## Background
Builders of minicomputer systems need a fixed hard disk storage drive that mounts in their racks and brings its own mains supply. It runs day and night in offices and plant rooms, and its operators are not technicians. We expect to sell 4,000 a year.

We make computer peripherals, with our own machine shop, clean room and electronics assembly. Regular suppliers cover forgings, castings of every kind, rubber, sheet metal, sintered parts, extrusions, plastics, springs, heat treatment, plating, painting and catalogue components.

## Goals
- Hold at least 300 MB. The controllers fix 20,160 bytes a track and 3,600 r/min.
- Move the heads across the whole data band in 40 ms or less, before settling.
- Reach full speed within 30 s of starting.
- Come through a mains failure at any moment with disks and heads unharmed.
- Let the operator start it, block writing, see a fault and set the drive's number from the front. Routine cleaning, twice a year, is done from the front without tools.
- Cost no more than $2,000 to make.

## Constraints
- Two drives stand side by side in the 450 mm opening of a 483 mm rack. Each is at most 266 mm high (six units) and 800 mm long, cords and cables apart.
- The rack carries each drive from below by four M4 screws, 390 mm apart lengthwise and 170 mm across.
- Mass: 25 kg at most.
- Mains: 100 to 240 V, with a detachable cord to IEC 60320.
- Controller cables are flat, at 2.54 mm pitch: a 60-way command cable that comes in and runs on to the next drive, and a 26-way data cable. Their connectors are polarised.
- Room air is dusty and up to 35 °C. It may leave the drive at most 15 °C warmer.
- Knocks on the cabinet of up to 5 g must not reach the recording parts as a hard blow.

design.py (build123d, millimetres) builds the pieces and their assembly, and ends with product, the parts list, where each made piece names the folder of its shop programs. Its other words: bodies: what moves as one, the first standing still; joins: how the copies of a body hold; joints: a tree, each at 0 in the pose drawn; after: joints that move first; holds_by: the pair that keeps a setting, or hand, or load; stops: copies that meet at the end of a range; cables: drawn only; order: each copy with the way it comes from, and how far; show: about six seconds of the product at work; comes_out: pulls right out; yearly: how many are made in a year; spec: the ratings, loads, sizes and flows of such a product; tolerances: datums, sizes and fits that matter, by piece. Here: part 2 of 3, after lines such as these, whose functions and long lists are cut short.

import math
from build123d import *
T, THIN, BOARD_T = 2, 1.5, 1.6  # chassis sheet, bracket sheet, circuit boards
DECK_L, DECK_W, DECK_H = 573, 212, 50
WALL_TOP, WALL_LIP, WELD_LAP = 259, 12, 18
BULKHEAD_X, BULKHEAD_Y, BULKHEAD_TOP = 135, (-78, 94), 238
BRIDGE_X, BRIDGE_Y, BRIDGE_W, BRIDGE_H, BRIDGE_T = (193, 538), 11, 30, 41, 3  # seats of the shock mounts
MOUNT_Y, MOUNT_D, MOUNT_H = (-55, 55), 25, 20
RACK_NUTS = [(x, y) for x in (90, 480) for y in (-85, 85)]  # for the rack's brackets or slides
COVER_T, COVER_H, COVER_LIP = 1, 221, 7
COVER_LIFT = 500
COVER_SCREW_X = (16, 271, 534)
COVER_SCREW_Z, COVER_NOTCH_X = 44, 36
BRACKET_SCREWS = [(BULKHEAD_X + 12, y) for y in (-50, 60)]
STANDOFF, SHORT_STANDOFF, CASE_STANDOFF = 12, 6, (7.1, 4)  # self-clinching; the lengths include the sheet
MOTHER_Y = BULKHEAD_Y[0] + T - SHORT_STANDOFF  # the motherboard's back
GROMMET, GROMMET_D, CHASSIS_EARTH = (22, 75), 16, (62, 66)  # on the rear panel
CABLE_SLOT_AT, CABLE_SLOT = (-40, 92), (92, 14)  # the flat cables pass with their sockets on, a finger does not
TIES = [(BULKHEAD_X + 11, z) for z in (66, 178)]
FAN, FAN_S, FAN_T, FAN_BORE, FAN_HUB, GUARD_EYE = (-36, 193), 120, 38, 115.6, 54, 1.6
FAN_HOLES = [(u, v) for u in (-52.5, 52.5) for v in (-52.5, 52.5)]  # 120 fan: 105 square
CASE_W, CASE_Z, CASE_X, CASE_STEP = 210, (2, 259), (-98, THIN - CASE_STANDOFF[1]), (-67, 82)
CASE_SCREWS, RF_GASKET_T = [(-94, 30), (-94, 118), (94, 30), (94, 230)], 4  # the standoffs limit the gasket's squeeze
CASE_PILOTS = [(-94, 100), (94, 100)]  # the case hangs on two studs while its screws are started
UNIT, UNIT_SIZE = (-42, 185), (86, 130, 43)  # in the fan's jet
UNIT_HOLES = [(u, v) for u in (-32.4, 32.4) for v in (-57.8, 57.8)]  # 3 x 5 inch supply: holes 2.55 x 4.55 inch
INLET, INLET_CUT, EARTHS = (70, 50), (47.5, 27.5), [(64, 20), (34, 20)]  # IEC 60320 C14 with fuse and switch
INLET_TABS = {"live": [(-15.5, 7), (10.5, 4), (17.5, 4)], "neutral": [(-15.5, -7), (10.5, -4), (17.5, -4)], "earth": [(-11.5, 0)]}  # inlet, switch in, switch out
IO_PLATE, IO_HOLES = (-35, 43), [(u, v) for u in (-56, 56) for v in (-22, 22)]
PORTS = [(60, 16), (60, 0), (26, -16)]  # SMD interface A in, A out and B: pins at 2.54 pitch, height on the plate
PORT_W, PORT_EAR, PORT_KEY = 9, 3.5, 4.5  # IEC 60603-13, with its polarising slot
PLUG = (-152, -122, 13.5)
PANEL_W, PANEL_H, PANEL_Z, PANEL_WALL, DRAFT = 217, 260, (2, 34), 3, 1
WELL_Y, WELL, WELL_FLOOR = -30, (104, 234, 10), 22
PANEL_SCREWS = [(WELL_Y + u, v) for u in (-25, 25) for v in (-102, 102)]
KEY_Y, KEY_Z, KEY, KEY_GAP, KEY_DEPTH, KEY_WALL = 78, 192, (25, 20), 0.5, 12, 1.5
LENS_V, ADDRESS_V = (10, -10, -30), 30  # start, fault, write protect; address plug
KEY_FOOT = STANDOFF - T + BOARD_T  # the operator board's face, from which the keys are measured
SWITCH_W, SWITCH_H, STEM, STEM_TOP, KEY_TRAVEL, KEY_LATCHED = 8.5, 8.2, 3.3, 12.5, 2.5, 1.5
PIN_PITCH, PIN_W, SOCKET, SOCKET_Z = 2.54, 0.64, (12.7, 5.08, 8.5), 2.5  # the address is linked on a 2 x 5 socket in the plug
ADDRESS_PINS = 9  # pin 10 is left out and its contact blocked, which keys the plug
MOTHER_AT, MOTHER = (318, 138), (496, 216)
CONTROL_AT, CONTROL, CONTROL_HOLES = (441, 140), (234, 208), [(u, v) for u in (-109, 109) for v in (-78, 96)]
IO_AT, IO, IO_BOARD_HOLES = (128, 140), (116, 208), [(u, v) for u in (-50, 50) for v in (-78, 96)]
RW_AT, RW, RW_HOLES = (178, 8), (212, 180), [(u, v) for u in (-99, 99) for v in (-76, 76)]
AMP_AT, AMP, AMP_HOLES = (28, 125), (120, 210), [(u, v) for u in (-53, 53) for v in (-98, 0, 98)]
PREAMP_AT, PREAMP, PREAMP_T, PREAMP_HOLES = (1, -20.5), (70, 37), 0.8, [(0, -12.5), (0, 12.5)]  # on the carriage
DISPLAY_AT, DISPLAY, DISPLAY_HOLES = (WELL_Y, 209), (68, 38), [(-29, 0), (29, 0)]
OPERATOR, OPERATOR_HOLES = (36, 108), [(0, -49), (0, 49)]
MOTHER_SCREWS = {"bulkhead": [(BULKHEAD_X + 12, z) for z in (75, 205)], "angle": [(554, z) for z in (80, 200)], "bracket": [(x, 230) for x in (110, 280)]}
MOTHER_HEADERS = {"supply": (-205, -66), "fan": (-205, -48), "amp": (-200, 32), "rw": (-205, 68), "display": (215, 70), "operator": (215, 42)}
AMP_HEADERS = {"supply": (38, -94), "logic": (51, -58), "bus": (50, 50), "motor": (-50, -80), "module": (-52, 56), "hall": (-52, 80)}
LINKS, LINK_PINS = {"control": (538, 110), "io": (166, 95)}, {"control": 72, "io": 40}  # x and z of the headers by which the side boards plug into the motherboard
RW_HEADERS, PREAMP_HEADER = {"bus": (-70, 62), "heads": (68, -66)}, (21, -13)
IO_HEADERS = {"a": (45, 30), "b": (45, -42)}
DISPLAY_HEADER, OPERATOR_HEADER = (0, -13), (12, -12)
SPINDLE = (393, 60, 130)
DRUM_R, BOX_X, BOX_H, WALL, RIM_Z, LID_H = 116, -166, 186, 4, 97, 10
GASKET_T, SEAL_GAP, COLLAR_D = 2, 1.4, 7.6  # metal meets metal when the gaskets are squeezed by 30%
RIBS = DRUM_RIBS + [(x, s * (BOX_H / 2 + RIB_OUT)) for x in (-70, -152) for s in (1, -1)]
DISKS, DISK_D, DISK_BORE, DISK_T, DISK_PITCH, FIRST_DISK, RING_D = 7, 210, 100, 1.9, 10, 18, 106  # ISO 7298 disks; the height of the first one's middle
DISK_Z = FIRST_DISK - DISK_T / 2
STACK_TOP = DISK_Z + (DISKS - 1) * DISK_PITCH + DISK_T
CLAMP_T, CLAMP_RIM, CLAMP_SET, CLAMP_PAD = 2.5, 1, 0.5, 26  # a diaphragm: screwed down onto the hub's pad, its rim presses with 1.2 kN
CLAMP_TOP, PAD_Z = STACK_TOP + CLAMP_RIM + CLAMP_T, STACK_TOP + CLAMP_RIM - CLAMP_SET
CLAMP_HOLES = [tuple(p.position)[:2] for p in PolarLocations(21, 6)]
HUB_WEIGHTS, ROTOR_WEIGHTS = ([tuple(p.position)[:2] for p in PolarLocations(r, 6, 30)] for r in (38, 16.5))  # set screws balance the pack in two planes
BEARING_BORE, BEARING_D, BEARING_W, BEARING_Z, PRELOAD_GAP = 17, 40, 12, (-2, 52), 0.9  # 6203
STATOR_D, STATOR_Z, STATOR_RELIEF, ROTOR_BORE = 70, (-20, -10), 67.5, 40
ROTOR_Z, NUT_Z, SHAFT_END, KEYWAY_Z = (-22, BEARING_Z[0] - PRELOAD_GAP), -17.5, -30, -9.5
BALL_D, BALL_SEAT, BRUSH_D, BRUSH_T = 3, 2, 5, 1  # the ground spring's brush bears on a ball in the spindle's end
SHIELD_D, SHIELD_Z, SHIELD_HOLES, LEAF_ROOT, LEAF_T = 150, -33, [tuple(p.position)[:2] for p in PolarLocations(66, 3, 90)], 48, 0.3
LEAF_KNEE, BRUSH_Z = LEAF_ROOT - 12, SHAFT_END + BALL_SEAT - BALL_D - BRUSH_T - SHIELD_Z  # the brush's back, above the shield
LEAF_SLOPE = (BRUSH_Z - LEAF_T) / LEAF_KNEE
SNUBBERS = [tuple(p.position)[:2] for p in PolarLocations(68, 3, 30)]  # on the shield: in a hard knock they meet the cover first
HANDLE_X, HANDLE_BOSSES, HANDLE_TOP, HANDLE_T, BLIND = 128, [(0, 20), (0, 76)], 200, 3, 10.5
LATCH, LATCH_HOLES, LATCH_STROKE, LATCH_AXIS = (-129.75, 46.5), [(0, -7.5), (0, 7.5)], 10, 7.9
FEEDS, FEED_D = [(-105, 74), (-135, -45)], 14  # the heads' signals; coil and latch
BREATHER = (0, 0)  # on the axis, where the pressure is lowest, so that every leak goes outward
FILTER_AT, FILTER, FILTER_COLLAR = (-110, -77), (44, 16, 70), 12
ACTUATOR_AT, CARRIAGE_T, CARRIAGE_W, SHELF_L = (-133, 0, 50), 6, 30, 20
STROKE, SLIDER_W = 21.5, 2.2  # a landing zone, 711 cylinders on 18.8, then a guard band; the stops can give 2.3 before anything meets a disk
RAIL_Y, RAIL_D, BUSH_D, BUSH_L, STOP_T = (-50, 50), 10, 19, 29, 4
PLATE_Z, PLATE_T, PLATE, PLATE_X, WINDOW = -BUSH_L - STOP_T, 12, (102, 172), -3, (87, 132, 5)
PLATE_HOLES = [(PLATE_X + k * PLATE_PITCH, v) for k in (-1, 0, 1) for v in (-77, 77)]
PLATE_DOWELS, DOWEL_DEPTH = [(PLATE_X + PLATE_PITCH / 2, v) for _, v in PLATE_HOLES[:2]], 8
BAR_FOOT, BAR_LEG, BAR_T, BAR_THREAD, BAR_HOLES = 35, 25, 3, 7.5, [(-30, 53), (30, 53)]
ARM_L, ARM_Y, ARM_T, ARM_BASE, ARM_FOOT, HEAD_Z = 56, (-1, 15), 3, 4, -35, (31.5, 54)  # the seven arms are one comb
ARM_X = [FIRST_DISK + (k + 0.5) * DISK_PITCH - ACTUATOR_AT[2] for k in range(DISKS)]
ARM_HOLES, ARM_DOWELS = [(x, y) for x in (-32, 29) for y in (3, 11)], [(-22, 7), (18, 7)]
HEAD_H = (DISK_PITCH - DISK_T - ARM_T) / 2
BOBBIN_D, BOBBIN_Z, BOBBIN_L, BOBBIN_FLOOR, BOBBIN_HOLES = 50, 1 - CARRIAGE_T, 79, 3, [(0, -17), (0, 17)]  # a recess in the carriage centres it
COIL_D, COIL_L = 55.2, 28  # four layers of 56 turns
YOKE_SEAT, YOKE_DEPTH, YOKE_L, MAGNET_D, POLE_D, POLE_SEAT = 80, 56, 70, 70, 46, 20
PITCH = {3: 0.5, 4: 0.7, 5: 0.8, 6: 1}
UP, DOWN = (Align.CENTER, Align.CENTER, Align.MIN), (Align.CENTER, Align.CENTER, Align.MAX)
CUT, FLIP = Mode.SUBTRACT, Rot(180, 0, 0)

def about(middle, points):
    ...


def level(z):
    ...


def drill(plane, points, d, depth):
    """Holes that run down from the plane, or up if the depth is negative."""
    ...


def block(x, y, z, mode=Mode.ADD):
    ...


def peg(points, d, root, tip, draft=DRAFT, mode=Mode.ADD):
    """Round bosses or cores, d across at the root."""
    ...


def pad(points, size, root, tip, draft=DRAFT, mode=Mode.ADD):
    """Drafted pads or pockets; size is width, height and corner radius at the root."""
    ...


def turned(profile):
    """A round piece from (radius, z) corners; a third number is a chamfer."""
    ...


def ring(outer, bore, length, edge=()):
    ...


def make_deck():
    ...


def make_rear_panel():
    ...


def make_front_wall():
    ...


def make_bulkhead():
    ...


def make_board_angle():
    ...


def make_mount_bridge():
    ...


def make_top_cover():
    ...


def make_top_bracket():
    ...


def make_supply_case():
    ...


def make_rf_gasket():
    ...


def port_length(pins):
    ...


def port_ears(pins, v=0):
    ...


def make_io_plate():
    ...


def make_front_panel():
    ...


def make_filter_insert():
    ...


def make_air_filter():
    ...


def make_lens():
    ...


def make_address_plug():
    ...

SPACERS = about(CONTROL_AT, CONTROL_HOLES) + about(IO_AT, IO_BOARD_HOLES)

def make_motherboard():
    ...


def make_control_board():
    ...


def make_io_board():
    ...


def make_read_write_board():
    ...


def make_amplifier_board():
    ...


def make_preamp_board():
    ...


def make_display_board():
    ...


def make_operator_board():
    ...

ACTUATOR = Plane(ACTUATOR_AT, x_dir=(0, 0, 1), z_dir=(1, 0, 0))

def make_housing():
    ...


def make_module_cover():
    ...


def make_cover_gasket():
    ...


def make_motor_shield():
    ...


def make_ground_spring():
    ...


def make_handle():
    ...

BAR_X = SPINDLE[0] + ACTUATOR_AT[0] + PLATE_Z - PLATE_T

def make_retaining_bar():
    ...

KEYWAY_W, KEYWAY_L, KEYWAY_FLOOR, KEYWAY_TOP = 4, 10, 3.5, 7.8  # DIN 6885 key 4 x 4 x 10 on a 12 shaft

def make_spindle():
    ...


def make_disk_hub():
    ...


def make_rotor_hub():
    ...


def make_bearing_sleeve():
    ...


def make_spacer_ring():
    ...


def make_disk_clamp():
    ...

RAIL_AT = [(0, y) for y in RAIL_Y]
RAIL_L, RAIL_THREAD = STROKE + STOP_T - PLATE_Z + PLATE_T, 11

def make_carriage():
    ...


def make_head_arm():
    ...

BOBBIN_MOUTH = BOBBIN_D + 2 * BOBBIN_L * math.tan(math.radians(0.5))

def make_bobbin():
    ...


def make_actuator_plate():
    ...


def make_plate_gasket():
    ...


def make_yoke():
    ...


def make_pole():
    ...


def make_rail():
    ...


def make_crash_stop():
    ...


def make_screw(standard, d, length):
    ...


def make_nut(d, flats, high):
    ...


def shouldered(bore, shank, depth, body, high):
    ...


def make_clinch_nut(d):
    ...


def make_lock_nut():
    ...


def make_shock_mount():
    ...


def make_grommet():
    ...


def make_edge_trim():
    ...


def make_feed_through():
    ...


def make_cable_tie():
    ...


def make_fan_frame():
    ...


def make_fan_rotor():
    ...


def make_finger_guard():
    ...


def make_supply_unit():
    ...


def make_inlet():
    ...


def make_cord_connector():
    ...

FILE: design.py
def make_mains_plug():  # NEMA 5-15P
    with BuildPart() as plug:
        pad([(0, 0)], (27, 26, 7), 0, 32, 0)
        peg([(0, 0)], 18, 32, 42, 20)
        for y in (-6.35, 6.35):
            block((2, 8.4), (y - 0.76, y + 0.76), (-17.5, 0))
        with Locations((-6.7, 0)):
            Cylinder(2.4, 20.6, align=DOWN)
    return plug.part

def make_port(pins):
    length = port_length(pins)
    with BuildPart() as port:
        pad([(0, 0)], (length + 4 * PORT_EAR + 2, PORT_W + 2, 1), 0, -6, 0)
        pad([(0, 0)], (length, PORT_W, 0.8), 0, 8, 0)
        pad([(0, 0)], (length - 2.4, PORT_W - 2.4, 0.3), 8, 1, 0, CUT)
        block((-PORT_KEY / 2, PORT_KEY / 2), (0, PORT_W), (1, 8), CUT)
        with BuildSketch(Plane.XZ):
            Polygon(*about((length / 2, 8), [(0, 0), (0, 10), (-1.2, 10), (-3, 8), (-1.2, 8), (-1.2, 0)]), align=None)
            mirror(about=Plane.YZ)
        extrude(amount=2.5, both=True)
        with GridLocations(PIN_PITCH, PIN_PITCH, pins // 2, 2):
            Box(PIN_W, PIN_W, 7, align=UP)
        drill(Plane.XY, port_ears(pins), 3, 6)
    return port.part


def make_ring_terminal():
    with BuildPart() as terminal:
        Cylinder(4.25, 0.8, align=UP)
        block((0, 8), (-2, 2), (0, 0.8))
        block((7.8, 18.3), (-2.4, 2.4), (0, 4))
        drill(level(0.8), [(0, 0)], 4.3, 0.8)
    return terminal.part


def make_switch_body():
    with BuildPart() as body:
        Box(SWITCH_W, SWITCH_W, SWITCH_H, align=UP)
        block(*[(-STEM / 2 - 0.05, STEM / 2 + 0.05)] * 2, (4 - KEY_TRAVEL, SWITCH_H), CUT)
    return body.part


def make_switch_stem():
    with BuildPart() as stem:
        block(*[(-STEM / 2, STEM / 2)] * 2, (4, STEM_TOP))
    return stem.part


def pin_places(pins):
    return [p.position for p in GridLocations(PIN_PITCH, PIN_PITCH, math.ceil(pins / 2), 2)][:pins]


def make_header(pins):
    with BuildPart() as header:
        Box(math.ceil(pins / 2) * PIN_PITCH, SOCKET[1], SOCKET_Z, align=UP)
        with Locations(*pin_places(pins)):
            Box(PIN_W, PIN_W, SOCKET_Z + 6, align=UP)
    return header.part


def make_socket(pins):
    with BuildPart() as socket:
        Box(math.ceil(pins / 2) * PIN_PITCH, *SOCKET[1:], align=UP)
        with Locations(*pin_places(pins)):
            Box(PIN_W - 0.06, PIN_W, 6.5, align=UP, mode=CUT)  # spring contacts
    return socket.part


def make_stator():
    """Stack, end windings and, at the low end, the board of the Hall sensors."""
    low, high = STATOR_Z
    return turned([(25.5, low - 7.5), (33, low - 7.5, 1.5), (33, low), (STATOR_D / 2, low), (STATOR_D / 2, high), (33, high), (33, high + 5, 1.5), (25.5, high + 5)])


def make_key():
    with BuildPart() as key:
        with BuildSketch(Plane.YZ):
            SlotOverall(KEYWAY_L, KEYWAY_W, 90)
        extrude(amount=KEYWAY_W)
    return key.part


def make_head():
    """Slider on its flexure: the mounting plate lies on x = 0, and the slider presses on the disk."""
    with BuildPart() as head:
        with BuildSketch():
            Polygon((0, 14), (0, 9), (HEAD_H - 1.2, 2), (HEAD_H - 1.2, -2), (HEAD_H, -2), (HEAD_H, 2), (HEAD_H - 1, 2), (0.2, 9), (0.6, 9), (0.6, 14), align=None)
        extrude(amount=SLIDER_W / 2, both=True)
    return head.part


def make_winding():
    with BuildPart() as winding:
        Cylinder(COIL_D / 2, COIL_L, align=UP)
        peg([(0, 0)], BOBBIN_MOUTH + 0.2, 0, COIL_L, 0.5, CUT)
    return winding.part


def make_latch_frame():
    with BuildPart() as frame:
        Box(16, 30, 14, align=UP)
        drill(Plane.XZ.offset(15), [(0, LATCH_AXIS)], 5.6, 21)
        drill(Plane.XZ.offset(15), [(0, LATCH_AXIS)], 2.2, 30)
        drill(Plane.XY, LATCH_HOLES, 3, -2.2)
    return frame.part


def make_latch_plunger():
    return Plane.XZ * Pos(0, LATCH_AXIS) * turned([(0, -16), (1, -16), (1, 4), (2.75, 4), (2.75, 30), (4.35, 30), (4.35, 30.6), (2.75, 30.6), (2.75, 36), (0, 36)])


def make_ball():
    with BuildPart() as ball:
        Sphere(BALL_D / 2)
    return ball.part


def slab(*size):
    with BuildPart() as piece:
        Box(*size, align=UP)
    return piece.part


def disc(d, high):
    with BuildPart() as piece:
        Cylinder(d / 2, high, align=UP)
    return piece.part


# ---- Places

REAR = Plane.YZ.location
FRONT = Plane.YZ.offset(DECK_L).location
PANEL = FRONT * Pos(0, PANEL_H / 2)
KEYS = FRONT * Pos(KEY_Y, KEY_Z, KEY_FOOT)
BULKHEAD = Plane.YZ.offset(BULKHEAD_X).location
SIDE = Plane.XZ.offset(BOARD_T - MOTHER_Y).location  # the motherboard's outer face
TURN = Rot(0, 180, 0)
MODULE = Pos(SPINDLE) * Plane.XZ.location
CARRIAGE = MODULE * ACTUATOR.location
MAGNET = CARRIAGE * Pos(0, 0, PLATE_Z)
FAN_AT = REAR * Pos(*FAN, T)
STEP = REAR * Pos(0, 0, CASE_STEP[0])
PORT_PLATE = STEP * Pos(IO_PLATE) * TURN
INLET_AT = STEP * Pos(INLET) * TURN
SHIELD = MODULE * Pos(0, 0, SHIELD_Z)
LID = MODULE * Pos(0, 0, RIM_Z + SEAL_GAP)
STUDS = [(STEP * Pos(p), THIN) for p in EARTHS] + [(REAR * Pos(CHASSIS_EARTH), T)]  # place and sheet
TERMINALS = [place * Pos(0, 0, t) for place, t in STUDS] + [SHIELD * Pos(*SHIELD_HOLES[1], -THIN) * TURN]

SEATS = [(x, BRIDGE_Y + y) for x in BRIDGE_X for y in MOUNT_Y]
BOARDS = {"mother": SIDE * Pos(*MOTHER_AT, -BOARD_T), "control": SIDE * Pos(*CONTROL_AT, STANDOFF + BOARD_T) * TURN, "io": SIDE * Pos(*IO_AT, STANDOFF + BOARD_T) * TURN,
          "rw": Pos(*RW_AT, BULKHEAD_TOP + STANDOFF + BOARD_T) * FLIP, "amp": BULKHEAD * Pos(*AMP_AT, T - STANDOFF) * TURN,
          "display": FRONT * Pos(*DISPLAY_AT, -STANDOFF - BOARD_T), "operator": KEYS * Pos(0, 0, -BOARD_T), "preamp": CARRIAGE * Pos(*PREAMP_AT, 0.5)}
LINK = {name: SIDE * Pos(place) * Rot(0, 0, 90) for name, place in LINKS.items()}
HEAD_PLACES = [CARRIAGE * Pos(x + side * ARM_T / 2, 0, z) * Rot(0, 90 - 90 * side, 0) for x in ARM_X for side in (-1, 1) for z in HEAD_Z][:-2]
del HEAD_PLACES[len(HEAD_PLACES) // 2 + 1]  # the servo surface has one head

SCREWS = {"Cover screw": ("ISO7380", 3, 5), "Panel screw": ("ISO7045", 4, 8), "Fan screw": ("ISO7045", 4, 45), "Case screw": ("ISO4762", 4, 8), "Unit screw": ("ISO7045", 3, 5),
          "Port screw": ("ISO7045", 3, 6), "Board screw": ("ISO7045", 3, 6), "Bracket screw": ("ISO7045", 3, 6), "Module screw": ("ISO4762", 4, 20), "Plate screw": ("ISO4762", 4, 18),
          "Shield screw": ("ISO7045", 4, 8), "Spring screw": ("ISO7045", 3, 4), "Clamp screw": ("ISO4762", 4, 12), "Arm screw": ("ISO4762", 3, 10), "Bobbin screw": ("ISO4762", 3, 8),
          "Preamp screw": ("ISO7045", 3, 6), "Stop screw": ("ISO4762", 5, 10), "Latch screw": ("ISO7045", 3, 6), "Handle screw": ("ISO4762", 5, 12), "Bar screw": ("ISO4762", 5, 10), "Mount screw": ("ISO4762", 6, 10)}


def each(piece, place, points, z=0, turn=Pos()):
    return [place * Pos(*p, z) * turn * piece for p in points]


def screws(name, place, points, z=0, turn=Pos()):
    return each(make_screw(*SCREWS[name]), place, points, z, turn)


if __name__ == "__main__":
    standoff, nut3, nut4, washer5, washer6 = ring(4.2, 3, STANDOFF), make_clinch_nut(3), make_clinch_nut(4), ring(10, 5.3, 1), ring(12, 6.4, 1.6)
    bridge, disk, spacer, head, stop, nylon = make_mount_bridge(), ring(DISK_D, DISK_BORE, DISK_T), make_spacer_ring(), make_head(), make_crash_stop(), ring(7, 3.2, 0.5)
    weight = turned([(0, 0), (2, 0), (2, -6, 0.45), (0, -6)])  # the balancing machine finds the number and places of these
    cover_screws = [(x, COVER_SCREW_Z) for x in COVER_SCREW_X]
    cover_face = DECK_W / 2 + COVER_T + 0.1
    lenses, mother_screws = [(0, v) for v in LENS_V], sum(MOTHER_SCREWS.values(), [])
    assembly = Compound(children=[
        Pos() * make_deck(),  # Deck-1
        REAR * make_rear_panel(),  # Rear panel-1
        FRONT * make_front_wall(),  # Front wall-1
        BULKHEAD * make_bulkhead(),  # Bulkhead-1
        Pos(DECK_L - T, BULKHEAD_Y[0]) * make_board_angle(),  # Board angle-1
        *[Pos(x, BRIDGE_Y) * bridge for x in BRIDGE_X],  # Mount bridge
        *each(nut3, Plane.XZ.location, cover_screws, DECK_W / 2 - T, FLIP),  # Small nut
        *each(nut3, Plane.XZ.location, cover_screws, T - DECK_W / 2),  # Small nut
        *each(nut3, Pos(), BRACKET_SCREWS, BULKHEAD_TOP - T, FLIP),  # Small nut
        *each(nut3, STEP, about(IO_PLATE, IO_HOLES), THIN),  # Small nut
        *each(nut3, SHIELD, [(LEAF_ROOT, 0)], -THIN, FLIP),  # Small nut
        *each(nut4, FAN_AT, FAN_HOLES, -T, FLIP),  # Large nut
        *each(nut4, PANEL, PANEL_SCREWS, -T, FLIP),  # Large nut
        *each(nut4, Pos(), RACK_NUTS, T),  # Large nut
        *each(ring(4.2, 3, SHORT_STANDOFF), SIDE, mother_screws, -BOARD_T - SHORT_STANDOFF),  # Short standoff
        REAR * Pos(GROMMET) * make_grommet(),  # Grommet-1
        REAR * Pos(CABLE_SLOT_AT) * make_edge_trim(),  # Edge trim-1
        *each(make_cable_tie(), Plane.XZ.location, TIES, -BULKHEAD_Y[1], FLIP),  # Cable tie
        *each(make_clinch_nut(6), Pos(), SEATS, BRIDGE_H - BRIDGE_T, FLIP),  # Mount nut
        *each(make_shock_mount(), Pos(), SEATS, BRIDGE_H),  # Shock mount
        *each(washer6, Pos(), SEATS, BRIDGE_H + MOUNT_H + BAR_T),  # Mount washer
        *screws("Mount screw", Pos(), SEATS, BRIDGE_H + MOUNT_H + BAR_T + 1.6),  # Mount screw
        Pos(0, 0, COVER_LIFT) * make_top_cover(),  # Top cover-1
        *screws("Cover screw", Plane.XZ.location, cover_screws, cover_face),  # Cover screw
        *screws("Cover screw", Plane.XZ.location, cover_screws, -cover_face, FLIP),  # Cover screw
        FAN_AT * make_fan_frame(),  # Fan frame-1
        FAN_AT * make_fan_rotor(),  # Fan rotor-1
        FAN_AT * Pos(0, 0, FAN_T) * make_finger_guard(),  # Finger guard-1
        *screws("Fan screw", FAN_AT, FAN_HOLES, FAN_T + GUARD_EYE),  # Fan screw
        REAR * make_supply_case(),  # Supply case-1
        REAR * make_rf_gasket(),  # RF gasket-1
        *each(ring(CASE_STANDOFF[0], 4, CASE_STANDOFF[1]), REAR, CASE_SCREWS, CASE_X[1] - THIN),  # Case standoff
        *each(disc(4, 10), REAR, CASE_PILOTS, CASE_X[1] - THIN),  # Pilot stud
        *screws("Case screw", REAR, CASE_SCREWS, T),  # Case screw
        REAR * Pos(*UNIT, CASE_X[0] + THIN) * make_supply_unit(),  # Supply unit-1
        *screws("Unit screw", REAR, about(UNIT, UNIT_HOLES), CASE_X[0], FLIP),  # Unit screw
        INLET_AT * make_inlet(),  # Mains inlet-1
        INLET_AT * Pos(-13.5, 0) * make_cord_connector(),  # Cord connector-1
        Pos(PLUG) * Rot(0, 90, 0) * make_mains_plug(),  # Mains plug-1
        *[place * disc(4, 10) for place, _ in STUDS],  # Earth stud
        *[place * make_ring_terminal() for place in TERMINALS],  # Earth terminal
        *[place * Pos(0, 0, 0.8) * ring(7.6, 4.1, 0.9) for place in TERMINALS[:3]],  # Lock washer
        *[place * Pos(0, 0, 1.7) * make_nut(4, 7, 3.2) for place in TERMINALS[:3]],  # Earth nut
        PORT_PLATE * make_io_plate(),  # IO plate-1
        *each(make_port(60), PORT_PLATE, [(0, v) for _, v in PORTS[:2]]),  # A connector
        PORT_PLATE * Pos(0, PORTS[2][1]) * make_port(26),  # B connector-1
        *screws("Port screw", PORT_PLATE, IO_HOLES + [ear for port in PORTS for ear in port_ears(*port)], THIN),  # Port screw
        PANEL * make_front_panel(),  # Front panel-1
        *screws("Panel screw", PANEL, PANEL_SCREWS, PANEL_WALL),  # Panel screw
        PANEL * Pos(WELL_Y, 0) * make_air_filter(),  # Air filter-1
        PANEL * Pos(WELL_Y, 0) * make_filter_insert(),  # Filter insert-1
        *each(make_switch_body(), KEYS, lenses[::2]),  # Latching body
        *each(make_switch_stem(), KEYS, lenses[::2]),  # Latching stem
        KEYS * Pos(lenses[1]) * make_switch_body(),  # Switch body-1
        KEYS * Pos(lenses[1]) * make_switch_stem(),  # Switch stem-1
        *each(make_lens(), KEYS, lenses),  # Lens
        KEYS * Pos(0, ADDRESS_V) * make_address_plug(),  # Address plug-1
        KEYS * Pos(0, ADDRESS_V, SOCKET_Z) * make_socket(ADDRESS_PINS),  # Address socket-1
        KEYS * Pos(0, ADDRESS_V) * make_header(ADDRESS_PINS),  # Address header-1
        Pos(0, 0, BULKHEAD_TOP) * make_top_bracket(),  # Top bracket-1
        *screws("Bracket screw", Pos(), BRACKET_SCREWS, BULKHEAD_TOP + THIN),  # Bracket screw
        BOARDS["mother"] * make_motherboard(),  # Motherboard-1
        BOARDS["control"] * make_control_board(),  # Control board-1
        BOARDS["io"] * make_io_board(),  # IO board-1
        LINK["control"] * Pos(0, 0, SOCKET[2]) * FLIP * make_socket(LINK_PINS["control"]),  # Control socket-1
        LINK["control"] * Pos(0, 0, STANDOFF) * FLIP * make_header(LINK_PINS["control"]),  # Control header-1
        LINK["io"] * Pos(0, 0, SOCKET[2]) * FLIP * make_socket(LINK_PINS["io"]),  # IO socket-1
        LINK["io"] * Pos(0, 0, STANDOFF) * FLIP * make_header(LINK_PINS["io"]),  # IO header-1
        BOARDS["rw"] * make_read_write_board(),  # Read write board-1
        BOARDS["amp"] * make_amplifier_board(),  # Amplifier board-1
        BOARDS["display"] * make_display_board(),  # Display board-1
        BOARDS["operator"] * make_operator_board(),  # Operator board-1
        *each(standoff, BOARDS["amp"], AMP_HOLES, -STANDOFF),  # Standoff
        *each(standoff, BOARDS["display"], DISPLAY_HOLES, STANDOFF + BOARD_T, FLIP),  # Standoff
        *each(standoff, BOARDS["operator"], OPERATOR_HOLES, -STANDOFF),  # Standoff
        *each(standoff, BOARDS["rw"], RW_HOLES, STANDOFF + BOARD_T, FLIP),  # Standoff
        *each(shouldered(3, 4.28, 1.5, 5.6, STANDOFF), SIDE, SPACERS),  # Board spacer
        *screws("Board screw", BOARDS["amp"], AMP_HOLES, BOARD_T),  # Board screw
        *screws("Board screw", BOARDS["display"], DISPLAY_HOLES, 0, FLIP),  # Board screw
        *screws("Board screw", BOARDS["operator"], OPERATOR_HOLES, BOARD_T),  # Board screw
        *screws("Board screw", BOARDS["rw"], RW_HOLES, 0, FLIP),  # Board screw
        *screws("Board screw", SIDE, mother_screws),  # Board screw
        *screws("Board screw", SIDE, SPACERS, STANDOFF + BOARD_T),  # Board screw
        MODULE * make_housing(),  # Housing-1
        MODULE * Pos(0, 0, RIM_Z) * make_cover_gasket(),  # Cover gasket-1
        LID * make_module_cover(),  # Module cover-1
        *screws("Module screw", LID, RIBS, LID_H),  # Module screw
        LID * Pos(*BREATHER, LID_H - 6) * disc(25, 3),  # Breather filter-1
        MODULE * Pos(FILTER_AT) * slab(*FILTER),  # Recirculation filter-1
        MODULE * Pos(*FEEDS[0], -WALL) * make_feed_through(),  # Feed-through-1
        MODULE * Pos(*FEEDS[1], -WALL) * make_feed_through(),  # Power feed-through-1
        SHIELD * make_motor_shield(),  # Motor shield-1
        *screws("Shield screw", SHIELD, SHIELD_HOLES[::2], -THIN, FLIP),  # Shield screw
        *screws("Shield screw", TERMINALS[3], [(0, 0)], 0.8),  # Shield screw
        *each(turned([(0, 0), (6, 0), (5, -6), (0, -6)]), SHIELD, SNUBBERS, -THIN),  # Snubber
        SHIELD * make_ground_spring(),  # Ground spring-1
        SHIELD * Pos(0, 0, BRUSH_Z) * Rot(0, math.degrees(math.atan(LEAF_SLOPE)), 0) * disc(BRUSH_D, BRUSH_T),  # Ground brush-1
        *screws("Spring screw", SHIELD, [(LEAF_ROOT, 0)], LEAF_T),  # Spring screw
        Pos(SPINDLE[0] + HANDLE_X, BRIDGE_Y) * make_handle(),  # Handle-1
        Pos(BAR_X, BRIDGE_Y, BRIDGE_H + MOUNT_H) * make_retaining_bar(),  # Retaining bar-1
        *each(washer5, MODULE * Plane.YZ.location, HANDLE_BOSSES, HANDLE_X + HANDLE_T),  # Washer
        *screws("Handle screw", MODULE * Plane.YZ.location, HANDLE_BOSSES, HANDLE_X + HANDLE_T + 1),  # Handle screw
        *each(washer5, MAGNET, BAR_HOLES, -PLATE_T - BAR_T, FLIP),  # Washer
        *screws("Bar screw", MAGNET, BAR_HOLES, -PLATE_T - BAR_T - 1, FLIP),  # Bar screw
        MODULE * Pos(0, 0, BEARING_Z[0] + BEARING_W) * make_bearing_sleeve(),  # Bearing sleeve-1
        *[MODULE * Pos(0, 0, z) * ring(BEARING_D, 24.9, BEARING_W) for z in BEARING_Z],  # Bearing outer ring
        *[MODULE * Pos(0, 0, z) * ring(24.4, BEARING_BORE, BEARING_W) for z in BEARING_Z],  # Bearing inner ring
        MODULE * make_spindle(),  # Spindle-1
        MODULE * Pos(0, 0, ROTOR_Z[1]) * ring(24, 17.2, PRELOAD_GAP),  # Wave washer-1
        MODULE * Pos(KEYWAY_FLOOR, 0, KEYWAY_Z) * make_key(),  # Key-1
        MODULE * make_rotor_hub(),  # Rotor hub-1
        MODULE * Pos(0, 0, NUT_Z) * FLIP * make_lock_nut(),  # Spindle nut-1
        MODULE * Pos(0, 0, SHAFT_END + BALL_SEAT - BALL_D / 2) * make_ball(),  # Ground ball-1
        MODULE * make_stator(),  # Motor stator-1
        MODULE * Pos(0, 0, ROTOR_Z[0]) * ring(49.8, ROTOR_BORE, 14),  # Motor rotor-1
        MODULE * make_disk_hub(),  # Disk hub-1
        *[MODULE * Pos(0, 0, DISK_Z + k * DISK_PITCH) * disk for k in range(DISKS)],  # Disk
        *[MODULE * Pos(0, 0, DISK_Z + DISK_T + k * DISK_PITCH) * spacer for k in range(DISKS - 1)],  # Spacer ring
        MODULE * Pos(0, 0, STACK_TOP) * make_disk_clamp(),  # Disk clamp-1
        *screws("Clamp screw", MODULE, CLAMP_HOLES, CLAMP_TOP),  # Clamp screw
        *each(weight, MODULE, HUB_WEIGHTS[:1], STACK_TOP - CLAMP_SET),  # Balance screw
        *each(weight, MODULE, ROTOR_WEIGHTS[:1], ROTOR_Z[0], FLIP),  # Balance screw
        MODULE * Pos(LATCH) * make_latch_frame(),  # Latch solenoid-1
        MODULE * Pos(LATCH) * make_latch_plunger(),  # Latch plunger-1
        *each(nylon, MODULE * Pos(LATCH), LATCH_HOLES, -WALL, FLIP),  # Sealing washer
        *screws("Latch screw", MODULE * Pos(LATCH), LATCH_HOLES, -WALL - 0.5, FLIP),  # Latch screw
        *each(disc(4, 2 * DOWEL_DEPTH), MAGNET, PLATE_DOWELS, -DOWEL_DEPTH),  # Plate dowel
        MAGNET * make_actuator_plate(),  # Actuator plate-1
        MAGNET * Pos(0, 0, -SEAL_GAP) * make_plate_gasket(),  # Plate gasket-1
        *screws("Plate screw", MAGNET, PLATE_HOLES, -PLATE_T, FLIP),  # Plate screw
        MAGNET * make_yoke(),  # Yoke-1
        MAGNET * make_pole(),  # Pole-1
        MAGNET * Pos(0, 0, -YOKE_DEPTH + 4) * ring(MAGNET_D, 56.5, 50),  # Magnet-1

        *each(make_rail(), CARRIAGE, RAIL_AT, STROKE + STOP_T),  # Rail
        *each(stop, MAGNET, RAIL_AT),  # Crash stop
        *each(stop, CARRIAGE, RAIL_AT, STROKE),  # Crash stop
        *each(ring(15, 5.3, 1), CARRIAGE, RAIL_AT, STROKE + STOP_T),  # Stop washer
        *screws("Stop screw", CARRIAGE, RAIL_AT, STROKE + STOP_T + 1),  # Stop screw
        CARRIAGE * make_carriage(),  # Carriage-1
        *each(ring(BUSH_D, RAIL_D + 0.04, BUSH_L), CARRIAGE, RAIL_AT, -BUSH_L),  # Ball bush
        CARRIAGE * Pos(0, 0, BOBBIN_Z) * make_bobbin(),  # Bobbin-1
        CARRIAGE * Pos(0, 0, BOBBIN_Z - BOBBIN_L) * make_winding(),  # Voice coil-1
        *screws("Bobbin screw", CARRIAGE, BOBBIN_HOLES, BOBBIN_Z - BOBBIN_FLOOR, FLIP),  # Bobbin screw
        CARRIAGE * make_head_arm(),  # Head arm-1
        *each(disc(3, 2 * ARM_BASE), CARRIAGE, ARM_DOWELS, -ARM_BASE),  # Arm dowel
        *screws("Arm screw", CARRIAGE, ARM_HOLES, -CARRIAGE_T, FLIP),  # Arm screw
        BOARDS["preamp"] * make_preamp_board(),  # Preamp board-1
        *each(nylon, BOARDS["preamp"], PREAMP_HOLES, -0.5),  # Preamp washer
        *screws("Preamp screw", BOARDS["preamp"], PREAMP_HOLES, PREAMP_T),  # Preamp screw
        *[place * head for place in HEAD_PLACES],  # Head
    ])


def names(piece, first, last=None):
    """Copies 1 to first, or first to last."""
    return [f"{piece}-{k}" for k in (range(first, last + 1) if last else range(1, first + 1))]


def made(material, finish, *pieces):
    return {name: {"folder": name.lower().replace(" ", "_"), "material": material, "finish": finish} for name in pieces}


def bought(what, material, finish, grams, *pieces, **more):
    return {name: {"bought": what, "material": material, "finish": finish, "grams": grams, **more} for name in pieces}


def female(d, points, start, end):
    return [{"male": False, "d": d, "pitch": PITCH[d], "from": [*p, start], "to": [*p, end]} for p in points]


def held(seat, register, face, band):
    """A face held to plus or minus the band from the seat; the three places are (radius, z)."""
    *datums, point = ([0, r, z] for r, z in (seat, register, face))
    return {"datums": datums, "features": [{"at": point, "place": band}]}


def put(copies, way, travel=40):
    return {"put": copies if isinstance(copies, list) else [copies], "from": way, "travel": travel}


def at(place, *point):
    return list((place * Pos(*point)).position)


def lead(d, colour, *points, moving=0):
    """A smooth cable through points on the frame; so many of the last points move with the carriage."""
    ways = [Vector(b) - Vector(a) for a, b in zip(points[:1] + points[:-1], points[1:] + points[-1:])]
    bodies = ["frame"] * (len(points) - moving) + ["carriage"] * moving
    return {"d": d, "finish": f"{colour} plastic", "through": [[body, list(p), list(w.normalized())] for body, p, w in zip(bodies, points, ways)]}


def twin(d, *points, moving=0):
    """A red and a black lead, one above the other."""
    return [lead(d, colour, *[(x, y, z + s * d * 0.6) for x, y, z in points], moving=moving) for s, colour in ((1, "red"), (-1, "black"))]


def header(name, place, back=False):
    """The mouth of a header on a board."""
    return at(BOARDS[name], *place, -7 if back else BOARD_T + 7)


def terminal(y):
    """A screw terminal of the supply."""
    return CASE_X[0] + THIN + UNIT_SIZE[2], y, UNIT[1] - UNIT_SIZE[1] / 2 + 8


def through(dy, dz, opening=GROMMET):
    """A cable's way through the rear panel, from the supply's side."""
    return [(x, opening[0] + dy, opening[1] + dz) for x in (-10, 12)]


def tied(k, dz):
    """A cable's way through a tie, from the rear."""
    return [(TIES[k][0] + dx, BULKHEAD_Y[1] + 5.5, TIES[k][1] + dz) for dx in (-20, 16)]


FORE, AFT, LEFT, RIGHT, ABOVE, BELOW = [1, 0, 0], [-1, 0, 0], [0, -1, 0], [0, 1, 0], [0, 0, 1], [0, 0, -1]
MOTOR = "brushless stator and rotor set, 70 across, stack 10, bore 40, 0.75 N m, with Hall sensors"  # at 48 V: 0.26 N m at the start, 3600 rpm after 16 s
SOLENOID = "open-frame solenoid 30 x 16 x 14 with return spring, 12 V, 5 W, 10 mm stroke"  # held in at 40% duty, a sixth of its power
BUTTONS = {"start": "Latching stem-1", "fault": "Switch stem-1", "protect": "Latching stem-2"}
SWITCHES = [*names("Latching body", 2), "Switch body-1"]
CLINCHED = {"Small nut": ["Deck-1"] * 6 + ["Bulkhead-1"] * 2 + ["Supply case-1"] * 4 + ["Motor shield-1"], "Large nut": ["Rear panel-1"] * 4 + ["Front wall-1"] * 4 + ["Deck-1"] * 4,
            "Mount nut": ["Mount bridge-1"] * 2 + ["Mount bridge-2"] * 2, "Standoff": ["Bulkhead-1"] * 6 + ["Front wall-1"] * 4 + ["Top bracket-1"] * 4,
            "Short standoff": ["Bulkhead-1"] * 2 + ["Board angle-1"] * 2 + ["Top bracket-1"] * 2, "Case standoff": ["Supply case-1"] * 4, "Pilot stud": ["Supply case-1"] * 2,
            "Earth stud": ["Supply case-1"] * 2 + ["Rear panel-1"], "Board spacer": ["Motherboard-1"] * 8}

# Wiring
# The mains wires end in fully insulated push-on terminals
MOTHER_END = {name: header("mother", place, True) for name, place in MOTHER_HEADERS.items()}
AMP_END = {name: header("amp", place) for name, place in AMP_HEADERS.items()}
PORT_END = [at(PORT_PLATE, 0, v, -6) for _, v in PORTS]
IO_END = {name: at(BOARDS["io"], IO[0] / 2 - 1, v, 6) for name, (_, v) in IO_HEADERS.items()}
LIVE, NEUTRAL, EARTH = ([at(INLET_AT, *tab, -32) for tab in tabs] for tabs in INLET_TABS.values())
RINGS = [at(place, 18, 0, 2) for place in TERMINALS]
(SIGNAL_OUT, POWER_OUT), (SIGNAL_IN, POWER_IN) = ([at(MODULE, *feed, z - WALL) for feed in FEEDS] for z in (-8, 9))
CABLES = [
    lead(8.4, "black", (PLUG[0] + 42, *PLUG[1:]), (-92, -112, 7), (-88, -60, 4.2), (-135, 30, 4.2), (-150, 75, 30), (-125, 83.5, INLET[1]), at(INLET_AT, -13.5, 0, 36)),
    lead(2.6, "brown", LIVE[0], (-24, 72, 58), LIVE[1]), lead(2.6, "brown", LIVE[2], (-24, 53, 66), (-40, 20, 104), (-40, -22, 116), terminal(-30)),
    lead(2.6, "blue", NEUTRAL[0], (-24, 72, 42), NEUTRAL[1]), lead(2.6, "blue", NEUTRAL[2], (-16, 54, 52), (-34, 26, 108), (-40, -10, 121), terminal(-18)),
    lead(2.6, "green and yellow", EARTH[0], (-20, 92, 44), (-50, 95, 22), RINGS[0]),
    lead(2.6, "green and yellow", RINGS[1], (-50, 56, 12), (-14, 78, 24), (-14, 76, 90), (-38, 16, 124), terminal(-6)),
    lead(2.6, "green and yellow", RINGS[1], (-46, 52, 26), (-24, 36, 52), *through(3, 0), (20, 80, 60), RINGS[2]),
    lead(2.6, "green and yellow", RINGS[2], (20, 92, 70), *tied(0, 2.6), (280, 97, 92), RINGS[3]),
    *twin(2.8, terminal(-68), (-32, -58, 124), (-20, 4, 106), *through(-2, 0), (60, 5, 48), AMP_END["supply"]),
    *twin(2.2, AMP_END["logic"], (100, -34, 71), (104, -58, 72), MOTHER_END["supply"]),
    *twin(1.6, at(FAN_AT, 20, -FAN_S / 2, 20), (30, -16, 118), (70, -45, 108), (105, -62, 90), MOTHER_END["fan"]),
    lead(4, "grey", MOTHER_END["amp"], (112, -58, 172), (100, -36, 176), AMP_END["bus"]),
    lead(4, "grey", MOTHER_END["rw"], (112, -60, 210), (109, -54, 224), header("rw", RW_HEADERS["bus"])),
    lead(3, "grey", MOTHER_END["display"], (534, -58, 205), (538, -36, 205), header("display", DISPLAY_HEADER, True)),
    lead(4, "grey", MOTHER_END["operator"], (538, -58, 172), (546, 10, 160), (552, 82, 176), header("operator", OPERATOR_HEADER, True)),
    lead(5, "black", AMP_END["motor"], (98, 70, 38), (78, 77, 44), (78, 94, 59), (100, 99, 64), *tied(0, -1.4), (300, 89, 115), (350, 90, 129), at(MODULE, -29, 0, STATOR_Z[0] - 7.5)),
    lead(3, "grey", AMP_END["hall"], (100, 81, 204), (92, 90, 193), (102, 99, 182), *tied(1, 2.2), (300, 89, 157), (358, 90, 151), at(MODULE, -21, 21, STATOR_Z[0] - 7.5)),
    lead(4, "black", AMP_END["module"], (98, 70, 180), (78, 74, 174), (78, 94, 166), (100, 99, 171), *tied(1, -1.6), (230, 92, 120), (254, 84, 90), POWER_OUT),
    lead(4, "grey", header("rw", RW_HEADERS["heads"]), (249, 76, 226), (274, 84, 210), SIGNAL_OUT),
    lead(2, "orange", SIGNAL_IN, at(MODULE, -105, 76, 40), at(MODULE, -114, 66, 70), *[at(BOARDS["preamp"] * Pos(PREAMP_HEADER), 0, v, 2) for v in (-12, -4)], moving=2),
    *twin(1, POWER_IN, at(MODULE, -140, -42, 18), at(CARRIAGE, -22, 24, -9), at(CARRIAGE, 0.8 - COIL_D / 2, 0, -12),
          at(CARRIAGE, 0.8 - COIL_D / 2, 0, COIL_L + BOBBIN_Z - BOBBIN_L), moving=3),
    *twin(0.6, POWER_IN, at(MODULE, -143, -42, 18), at(CARRIAGE, -22, 24, -12), at(CARRIAGE, 1.2 - COIL_D / 2, 3, -15),
          at(CARRIAGE, 1.2 - COIL_D / 2, 3, COIL_L + BOBBIN_Z - BOBBIN_L), moving=3),  # the thermistor's; fine-stranded, like the coil's
    *twin(1, POWER_IN, at(MODULE, -148, -38, 9), at(MODULE, -158, -10, 3), at(MODULE, -158, 25, 3), at(MODULE, -147, 54, 9), at(MODULE * Pos(LATCH), -8, 11, 12)),
    lead(6, "grey", IO_END["a"], (56, -88, 160), (52, -72, 140), (44, -54, 104), *through(-10, 0, CABLE_SLOT_AT)[::-1], (-38, -42, 88), (-55, -36, 76), PORT_END[0]),
    lead(6, "grey", PORT_END[0], PORT_END[1]),  # the A cable runs straight on across the backs of its two headers, which are pressed onto it
    lead(4, "grey", IO_END["b"], (63, -84, 94), (50, -40, 88), *through(20, 0, CABLE_SLOT_AT)[::-1], (-35, -22, 44), PORT_END[2]),
]

product = {
    "name": "Fixed hard disk storage drive",
    "yearly": 4000,
    "pieces": {
        **made("steel DC01", "zinc steel", "Deck", "Rear panel", "Front wall", "Bulkhead", "Board angle", "Mount bridge", "Top bracket", "Supply case", "IO plate", "Motor shield", "Handle"),
        **made("steel DC01", "#d9d5c9 paint", "Top cover"),
        **made("ABS V0", "#d9d5c9 plastic", "Front panel", "Filter insert"),
        **made("PC", "#f2f0e8 plastic", "Lens", "Address plug"),
        # The filter's foam is open, the module's gaskets are closed-cell and the RF gasket is conductive
        **made("foam", "dark grey foam", "Air filter", "Cover gasket", "Plate gasket", "RF gasket"),
        **made("rubber NBR", "black rubber", "Crash stop"),
        **made("FR4", "green", "Motherboard", "Control board", "IO board", "Read write board", "Amplifier board", "Preamp board", "Display board", "Operator board"),
        **made("aluminium A380", "aluminium", "Housing", "Module cover", "Carriage"),
        **made("aluminium 6061-T6", "aluminium", "Disk hub", "Rotor hub", "Spacer ring", "Bearing sleeve", "Actuator plate", "Head arm"),
        **made("aluminium 7075-T6", "aluminium", "Disk clamp"),
        **made("aluminium 6063-T6", "aluminium", "Retaining bar"),
        **made("stainless steel 303", "stainless steel", "Spindle"),
        **made("bearing steel 100Cr6", "ground steel", "Rail"),
        **made("free-cutting steel 11SMnPb30", "nickel", "Yoke", "Pole"),
        **made("PPS-GF40", "black plastic", "Bobbin"),
        **made("phosphor bronze", "phosphor bronze", "Ground spring"),
        # All screws of the module and its mounts carry a locking patch
        **{name: {"bought": f"{standard} M{d}x{length}"} for name, (standard, d, length) in SCREWS.items()},
        **{name: {"bought": what} for name, what in {
            "Small nut": "CLINCH M3", "Large nut": "CLINCH M4", "Mount nut": "CLINCH M6", "Standoff": f"STANDOFF M3x{STANDOFF}", "Earth stud": "STUD M4x10", "Earth nut": "ISO4032 M4",
            "Short standoff": f"STANDOFF M3x{SHORT_STANDOFF}", "Case standoff": f"STANDOFF M4x{CASE_STANDOFF[1]}", "Pilot stud": "STUD M4x10", "Snubber": "FOOT 12x6",
            "Plate dowel": "ISO2338 4x16", "Arm dowel": "ISO2338 3x8", "Balance screw": "ISO4026 M4x6", "Preamp washer": "NYLON M3",
            "Washer": "ISO7089 M5", "Mount washer": "ISO7089 M6", "Sealing washer": "NYLON M3", "Spindle nut": "ISO10511 M10x1", "Ground ball": f"BALL {BALL_D}",
            "Bearing outer ring": "BEARING 6203", "Bearing inner ring": "BEARING 6203"}.items()},  # with low-friction seals on both sides
        **bought("knurled broaching standoff M3 x 12 for circuit boards", "steel", "zinc steel", 2, "Board spacer", threads=female(3, [(0, 0)], STANDOFF, 0)),
        **bought("rubber buffer mount 25 x 20 M6, 70 Shore A, stud 18 mm and tapped hole", "rubber on steel plates", "black rubber", 28, "Shock mount",
                 threads=[{"male": True, "d": 6, "pitch": 1, "from": [0, 0, 0], "to": [0, 0, -18]}, *female(6, [(0, 0)], MOUNT_H, MOUNT_H - 6)]),
        **bought("axial fan 120 x 120 x 38, 12 V, 185 m3/h, ribbed corners", "pbt, glass-filled", "dark grey plastic", 150, "Fan frame", "Fan rotor"),
        **bought("wire finger guard for 120 fan", "steel", "chrome", 27, "Finger guard"),
        **bought("enclosed power supply 100-240 V to 48 V, 6.25 A, 300 W with forced air, 130 x 86 x 43", "aluminium", "aluminium", 600, "Supply unit", threads=female(3, UNIT_HOLES, 0, 4)),
        **bought("IEC appliance inlet with switch and fuse, C14, 10 A, snap-in, 1.5 mm, with a 5 A slow fuse", "pa6", "black plastic", 29, "Mains inlet"),
        **bought("IEC C13 connector moulded on a cord SJT 16/3", "pvc", "black plastic", 30, "Cord connector"),
        **bought("NEMA 5-15P mains plug moulded on a cord SJT 16/3, 13 A", "pvc", "black plastic", 27, "Mains plug"),
        **bought("crimp ring terminal M4", "copper", "tin", 1, "Earth terminal"),
        **bought("spring lock washer M4, DIN 127 B, 4.1 x 7.6 x 0.9", "zinc steel", "zinc steel", 0.2, "Lock washer"),
        **bought("rubber grommet for a 16 mm hole, 16 x 12, 2 mm panel", "rubber", "black rubber", 1.5, "Grommet", flexible=True),
        **bought("rubber edge trim for a 2 mm panel, 200 long", "rubber", "black rubber", 3, "Edge trim", flexible=True),
        **bought("push-mount cable tie 2.5 wide for a 4.8 hole", "pa66", "white plastic", 0.4, "Cable tie", flexible=True),
        **bought("polarised panel header with latches for flat cable, 60 pins at 2.54", "pbt", "grey plastic", 14, "A connector", threads=female(3, port_ears(60), 0, -6)),
        **bought("polarised panel header with latches for flat cable, 26 pins at 2.54", "pbt", "grey plastic", 7, "B connector", threads=female(3, port_ears(26), 0, -6)),
        **bought("PCB push switch 8.5 x 8.5, momentary, 2 N, 50 V 0.5 A", "pa66", "black plastic", 0.5, "Switch body", "Switch stem"),
        **bought("PCB latching push switch 8.5 x 8.5, self-locking, 2 N, 50 V 0.5 A", "pa66", "black plastic", 0.5, "Latching body", "Latching stem"),
        **bought("straight header, 2 x 5 pins at 2.54, pin 10 omitted", "pbt and brass", "black plastic", 0.6, "Address header"),
        **bought("socket strip, 2 x 5 contacts at 2.54, 8.5 high, polarised at 10", "pbt and bronze", "black plastic", 0.8, "Address socket"),
        **bought("straight header, 2 x 36 pins at 2.54", "pbt and brass", "black plastic", 4, "Control header"),
        **bought("socket strip, 2 x 36 contacts at 2.54, 8.5 high", "pbt and bronze", "black plastic", 6, "Control socket"),
        **bought("straight header, 2 x 20 pins at 2.54", "pbt and brass", "black plastic", 2, "IO header"),
        **bought("socket strip, 2 x 20 contacts at 2.54, 8.5 high", "pbt and bronze", "black plastic", 3, "IO socket"),
        **bought("absolute breather filter 25, self-adhesive", "glass fibre", "white", 1, "Breather filter"),
        **bought("recirculation filter cartridge 44 x 16 x 70", "glass fibre", "white", 12, "Recirculation filter"),
        **bought("sealed feed-through connector, 20 contacts", "pbt", "black plastic", 8, "Feed-through"),
        **bought("sealed feed-through connector, 6 contacts, 5 A", "pbt", "black plastic", 8, "Power feed-through"),
        **bought("recording disk 210 x 100 x 1.9 to ISO 7298, diamond-turned, oxide-coated and lubricated", "aluminium", "#7a4a28 paint", 137, "Disk"),
        **bought("wave spring washer 17 x 24 x 0.25, for 17 mm shaft, 30 N", "spring steel", "bright steel", 0.4, "Wave washer", flexible=True),
        **bought(f"silver-graphite contact button {BRUSH_D} x {BRUSH_T}, with a tinned back", "silver graphite", "dark grey", 0.1, "Ground brush"),
        **bought("round-ended key 4 x 4 x 10", "steel C45", "steel", 1, "Key"),
        **bought(MOTOR, "steel and copper", "copper", 190, "Motor stator"),
        **bought(MOTOR, "steel ring with magnets", "nickel", 70, "Motor rotor"),
        **bought(SOLENOID, "steel", "zinc steel", 25, "Latch solenoid", threads=female(3, LATCH_HOLES, 0, 1.2)),
        **bought(SOLENOID, "steel", "steel", 6, "Latch plunger"),
        **bought("ferrite arc magnets 70 x 56.5 x 50, radially magnetised, set of four", "ferrite", "dark grey", 330, "Magnet"),
        **bought("large washer ISO7093 M5, 15 x 1, zinc steel", "steel", "zinc steel", 1, "Stop washer"),
        **bought("linear ball bush 10 x 19 x 29, standard, 372 N", "bearing steel", "ground steel", 30, "Ball bush"),
        # Wound to order, and like the heads and the feed-throughs no stock part
        **bought("self-bonding copper winding, 224 turns of 0.45, 4 ohm, class 180, with a 10k thermistor", "copper", "copper", 53, "Voice coil"),
        **bought("centre-tapped ferrite Winchester head on stainless flexure, 0.1 N load, 18 mA to write", "stainless steel", "stainless steel", 0.2, "Head", flexible=True),
    },
    "bodies": {
        "frame": [],
        "spindle": ["Spindle-1", "Disk hub-1", "Rotor hub-1", "Motor rotor-1", "Key-1", "Spindle nut-1", "Ground ball-1", "Wave washer-1", "Disk clamp-1", *names("Bearing inner ring", 2),
                    *names("Disk", DISKS), *names("Spacer ring", DISKS - 1), *names("Clamp screw", 6), *names("Balance screw", 2)],
        "carriage": ["Carriage-1", "Bobbin-1", "Voice coil-1", *names("Ball bush", 2), *names("Bobbin screw", 2), "Head arm-1", *names("Arm dowel", 2), *names("Arm screw", 4),
                     "Preamp board-1", *names("Preamp washer", 2), *names("Preamp screw", 2), *names("Head", len(HEAD_PLACES))],
        "latch": ["Latch plunger-1"],
        "fan": ["Fan rotor-1"],
        "cover": ["Top cover-1"],
        "plug": ["Address plug-1", "Address socket-1"],
        **{button: [stem, f"Lens-{k}"] for k, (button, stem) in enumerate(BUTTONS.items(), 1)},
    },
    "joins": [
        *[[piece, "Deck-1", "weld"] for piece in ["Rear panel-1", "Front wall-1", "Bulkhead-1", *names("Mount bridge", 2)]],  # spot welds
        ["Board angle-1", "Front wall-1", "weld"],
        *[[f"{name}-{k}", host, "press"] for name, hosts in CLINCHED.items() for k, host in enumerate(hosts, 1)],  # clinched: the sheet flows into a groove of each
        ["Mains inlet-1", "Supply case-1", "snap"], *[[piece, "Rear panel-1", "snap"] for piece in ("Grommet-1", "Edge trim-1")], *[[tie, "Bulkhead-1", "snap"] for tie in names("Cable tie", 2)],
        ["Cord connector-1", "Mains inlet-1", "press"],  # plugged in by hand and held by its contacts
        ["Filter insert-1", "Front panel-1", "snap"], ["Address socket-1", "Address plug-1", "glue"], ["RF gasket-1", "Supply case-1", "glue"],
        *[[piece, "Operator board-1", "solder"] for piece in [*SWITCHES, "Address header-1"]],
        *[join for side in ("Control", "IO") for join in ([f"{side} header-1", f"{side} board-1", "solder"], [f"{side} socket-1", "Motherboard-1", "solder"])],
        *[[f"Lens-{k}", stem, "press"] for k, stem in enumerate(BUTTONS.values(), 1)],
        *[[piece, "Housing-1", "glue"] for piece in [*names("Bearing outer ring", 2), "Bearing sleeve-1", "Motor stator-1", "Feed-through-1", "Power feed-through-1", "Recirculation filter-1"]],
        ["Breather filter-1", "Module cover-1", "glue"], ["Motor rotor-1", "Rotor hub-1", "glue"], *[[snubber, "Motor shield-1", "glue"] for snubber in names("Snubber", 3)],
        *[[dowel, host, "press"] for name, host in (("Plate dowel", "Housing-1"), ("Arm dowel", "Carriage-1")) for dowel in names(name, 2)],
        ["Ground brush-1", "Ground spring-1", "solder"],  # soft solder, so that the leaf keeps its temper
        ["Bearing inner ring-1", "Spindle-1", "glue"],  # bonded while the wave washer preloads it
        *[[piece, "Spindle-1", "press"] for piece in ["Bearing inner ring-2", "Disk hub-1", "Ground ball-1"]],
        *[[piece, "Actuator plate-1", "press"] for piece in ["Yoke-1", *names("Rail", 2)]],
        ["Pole-1", "Yoke-1", "glue"], ["Magnet-1", "Yoke-1", "glue"], ["Voice coil-1", "Bobbin-1", "glue"],
        *[[stop, f"Rail-{k % 2 + 1}", "press"] for k, stop in enumerate(names("Crash stop", 4))],  # stretched over the rails
        *[[bush, "Carriage-1", "glue"] for bush in names("Ball bush", 2)],  # they set while on the rails, and so lie in line with them
        *[[head, "Head arm-1", "glue"] for head in names("Head", len(HEAD_PLACES))],
    ],

    "joints": [
        {"name": "spin", "type": "hinge", "on": "frame", "moves": "spindle", "at": list(SPINDLE), "axis": RIGHT},  # the disks run from the flexures' roots toward the sliders
        {"name": "unlatch", "type": "slide", "on": "frame", "moves": "latch", "at": at(MODULE, *LATCH, LATCH_AXIS), "axis": ABOVE, "range": [0, LATCH_STROKE]},
        {"name": "seek", "type": "slide", "on": "frame", "moves": "carriage", "at": at(CARRIAGE, 0, 0, 0), "axis": FORE, "range": [0, STROKE], "after": {"unlatch": LATCH_STROKE}},
        # The cover has no guide: it is lifted off by hand once its six screws are slack
        {"name": "cover", "type": "slide", "on": "frame", "moves": "cover", "at": [DECK_L / 2, 0, WALL_TOP], "axis": ABOVE, "range": [-COVER_LIFT, 0], "comes_out": True, "holds_by": "posed"},
        {"name": "unplug", "type": "slide", "on": "frame", "moves": "plug", "at": at(KEYS, 0, ADDRESS_V, 0), "axis": FORE, "range": [0, 30], "comes_out": True,
         "holds_by": ["Address socket-1", "Address header-1"]},
        {"name": "blow", "type": "hinge", "on": "frame", "moves": "fan", "at": at(FAN_AT, 0, 0, 0), "axis": FORE},
        *[{"name": button, "type": "slide", "on": "frame", "moves": button, "at": at(KEYS, 0, v, STEM_TOP), "axis": AFT, "range": [0, KEY_TRAVEL]} for button, v in zip(BUTTONS, LENS_V)],
    ],
    "stops": [{"joint": "cover", "at": -COVER_LIFT, "between": ["Top cover-1", "Front wall-1"]},
              {"joint": "seek", "at": 0, "between": ["Ball bush-1", "Crash stop-1"]}, {"joint": "seek", "at": STROKE, "between": ["Ball bush-1", "Crash stop-3"]}],
    "cables": CABLES,
    # The first three set the clamp's force and the disks' heights, the rail's length the stroke
    "tolerances": {"Spacer ring": held((RING_D / 2 - 1, 0), (DISK_BORE / 2, 4), (RING_D / 2 - 1, DISK_PITCH - DISK_T), 0.03),
                   "Disk hub": held((RING_D / 2 - 1, DISK_Z), (DISK_BORE / 2 - 0.05, DISK_Z + 4), (CLAMP_PAD - 1, PAD_Z), 0.03),
                   "Disk clamp": held((RING_D / 2 - 1, 0), (15, 2), (CLAMP_PAD - 1, CLAMP_RIM), 0.03),
                   "Rail": held((RAIL_D / 2 - 1, 0), (RAIL_D / 2, -RAIL_L / 2), (RAIL_D / 2 - 1, -RAIL_L), 0.1)},
    "spec": {"volts": 120, "watts": 230, "work": [{"drive": "seek", "by": "motor", "out": "seek", "travel": 20, "newtons": 25, "rated": 27},
                                                  {"drive": "spin", "by": "motor", "out": "spin", "travel": 360, "newtons": 110, "rated": 260}]},
    "order": [
        # Every sheet takes its self-clinching fasteners before the chassis is welded
        put("Deck-1", ABOVE), put(names("Small nut", 3), RIGHT, 12), put(names("Small nut", 4, 6), LEFT, 12), put(names("Large nut", 9, 12), ABOVE),
        {"group": "partition", "steps": [put("Bulkhead-1", ABOVE), {"put": names("Short standoff", 2), "path": [[0, 8, 0], [30, 0, 0]]},
                                         {"put": names("Small nut", 7, 8), "path": [[0, 0, -5], [30, 0, 0]]}, put(names("Standoff", 6), FORE)]},
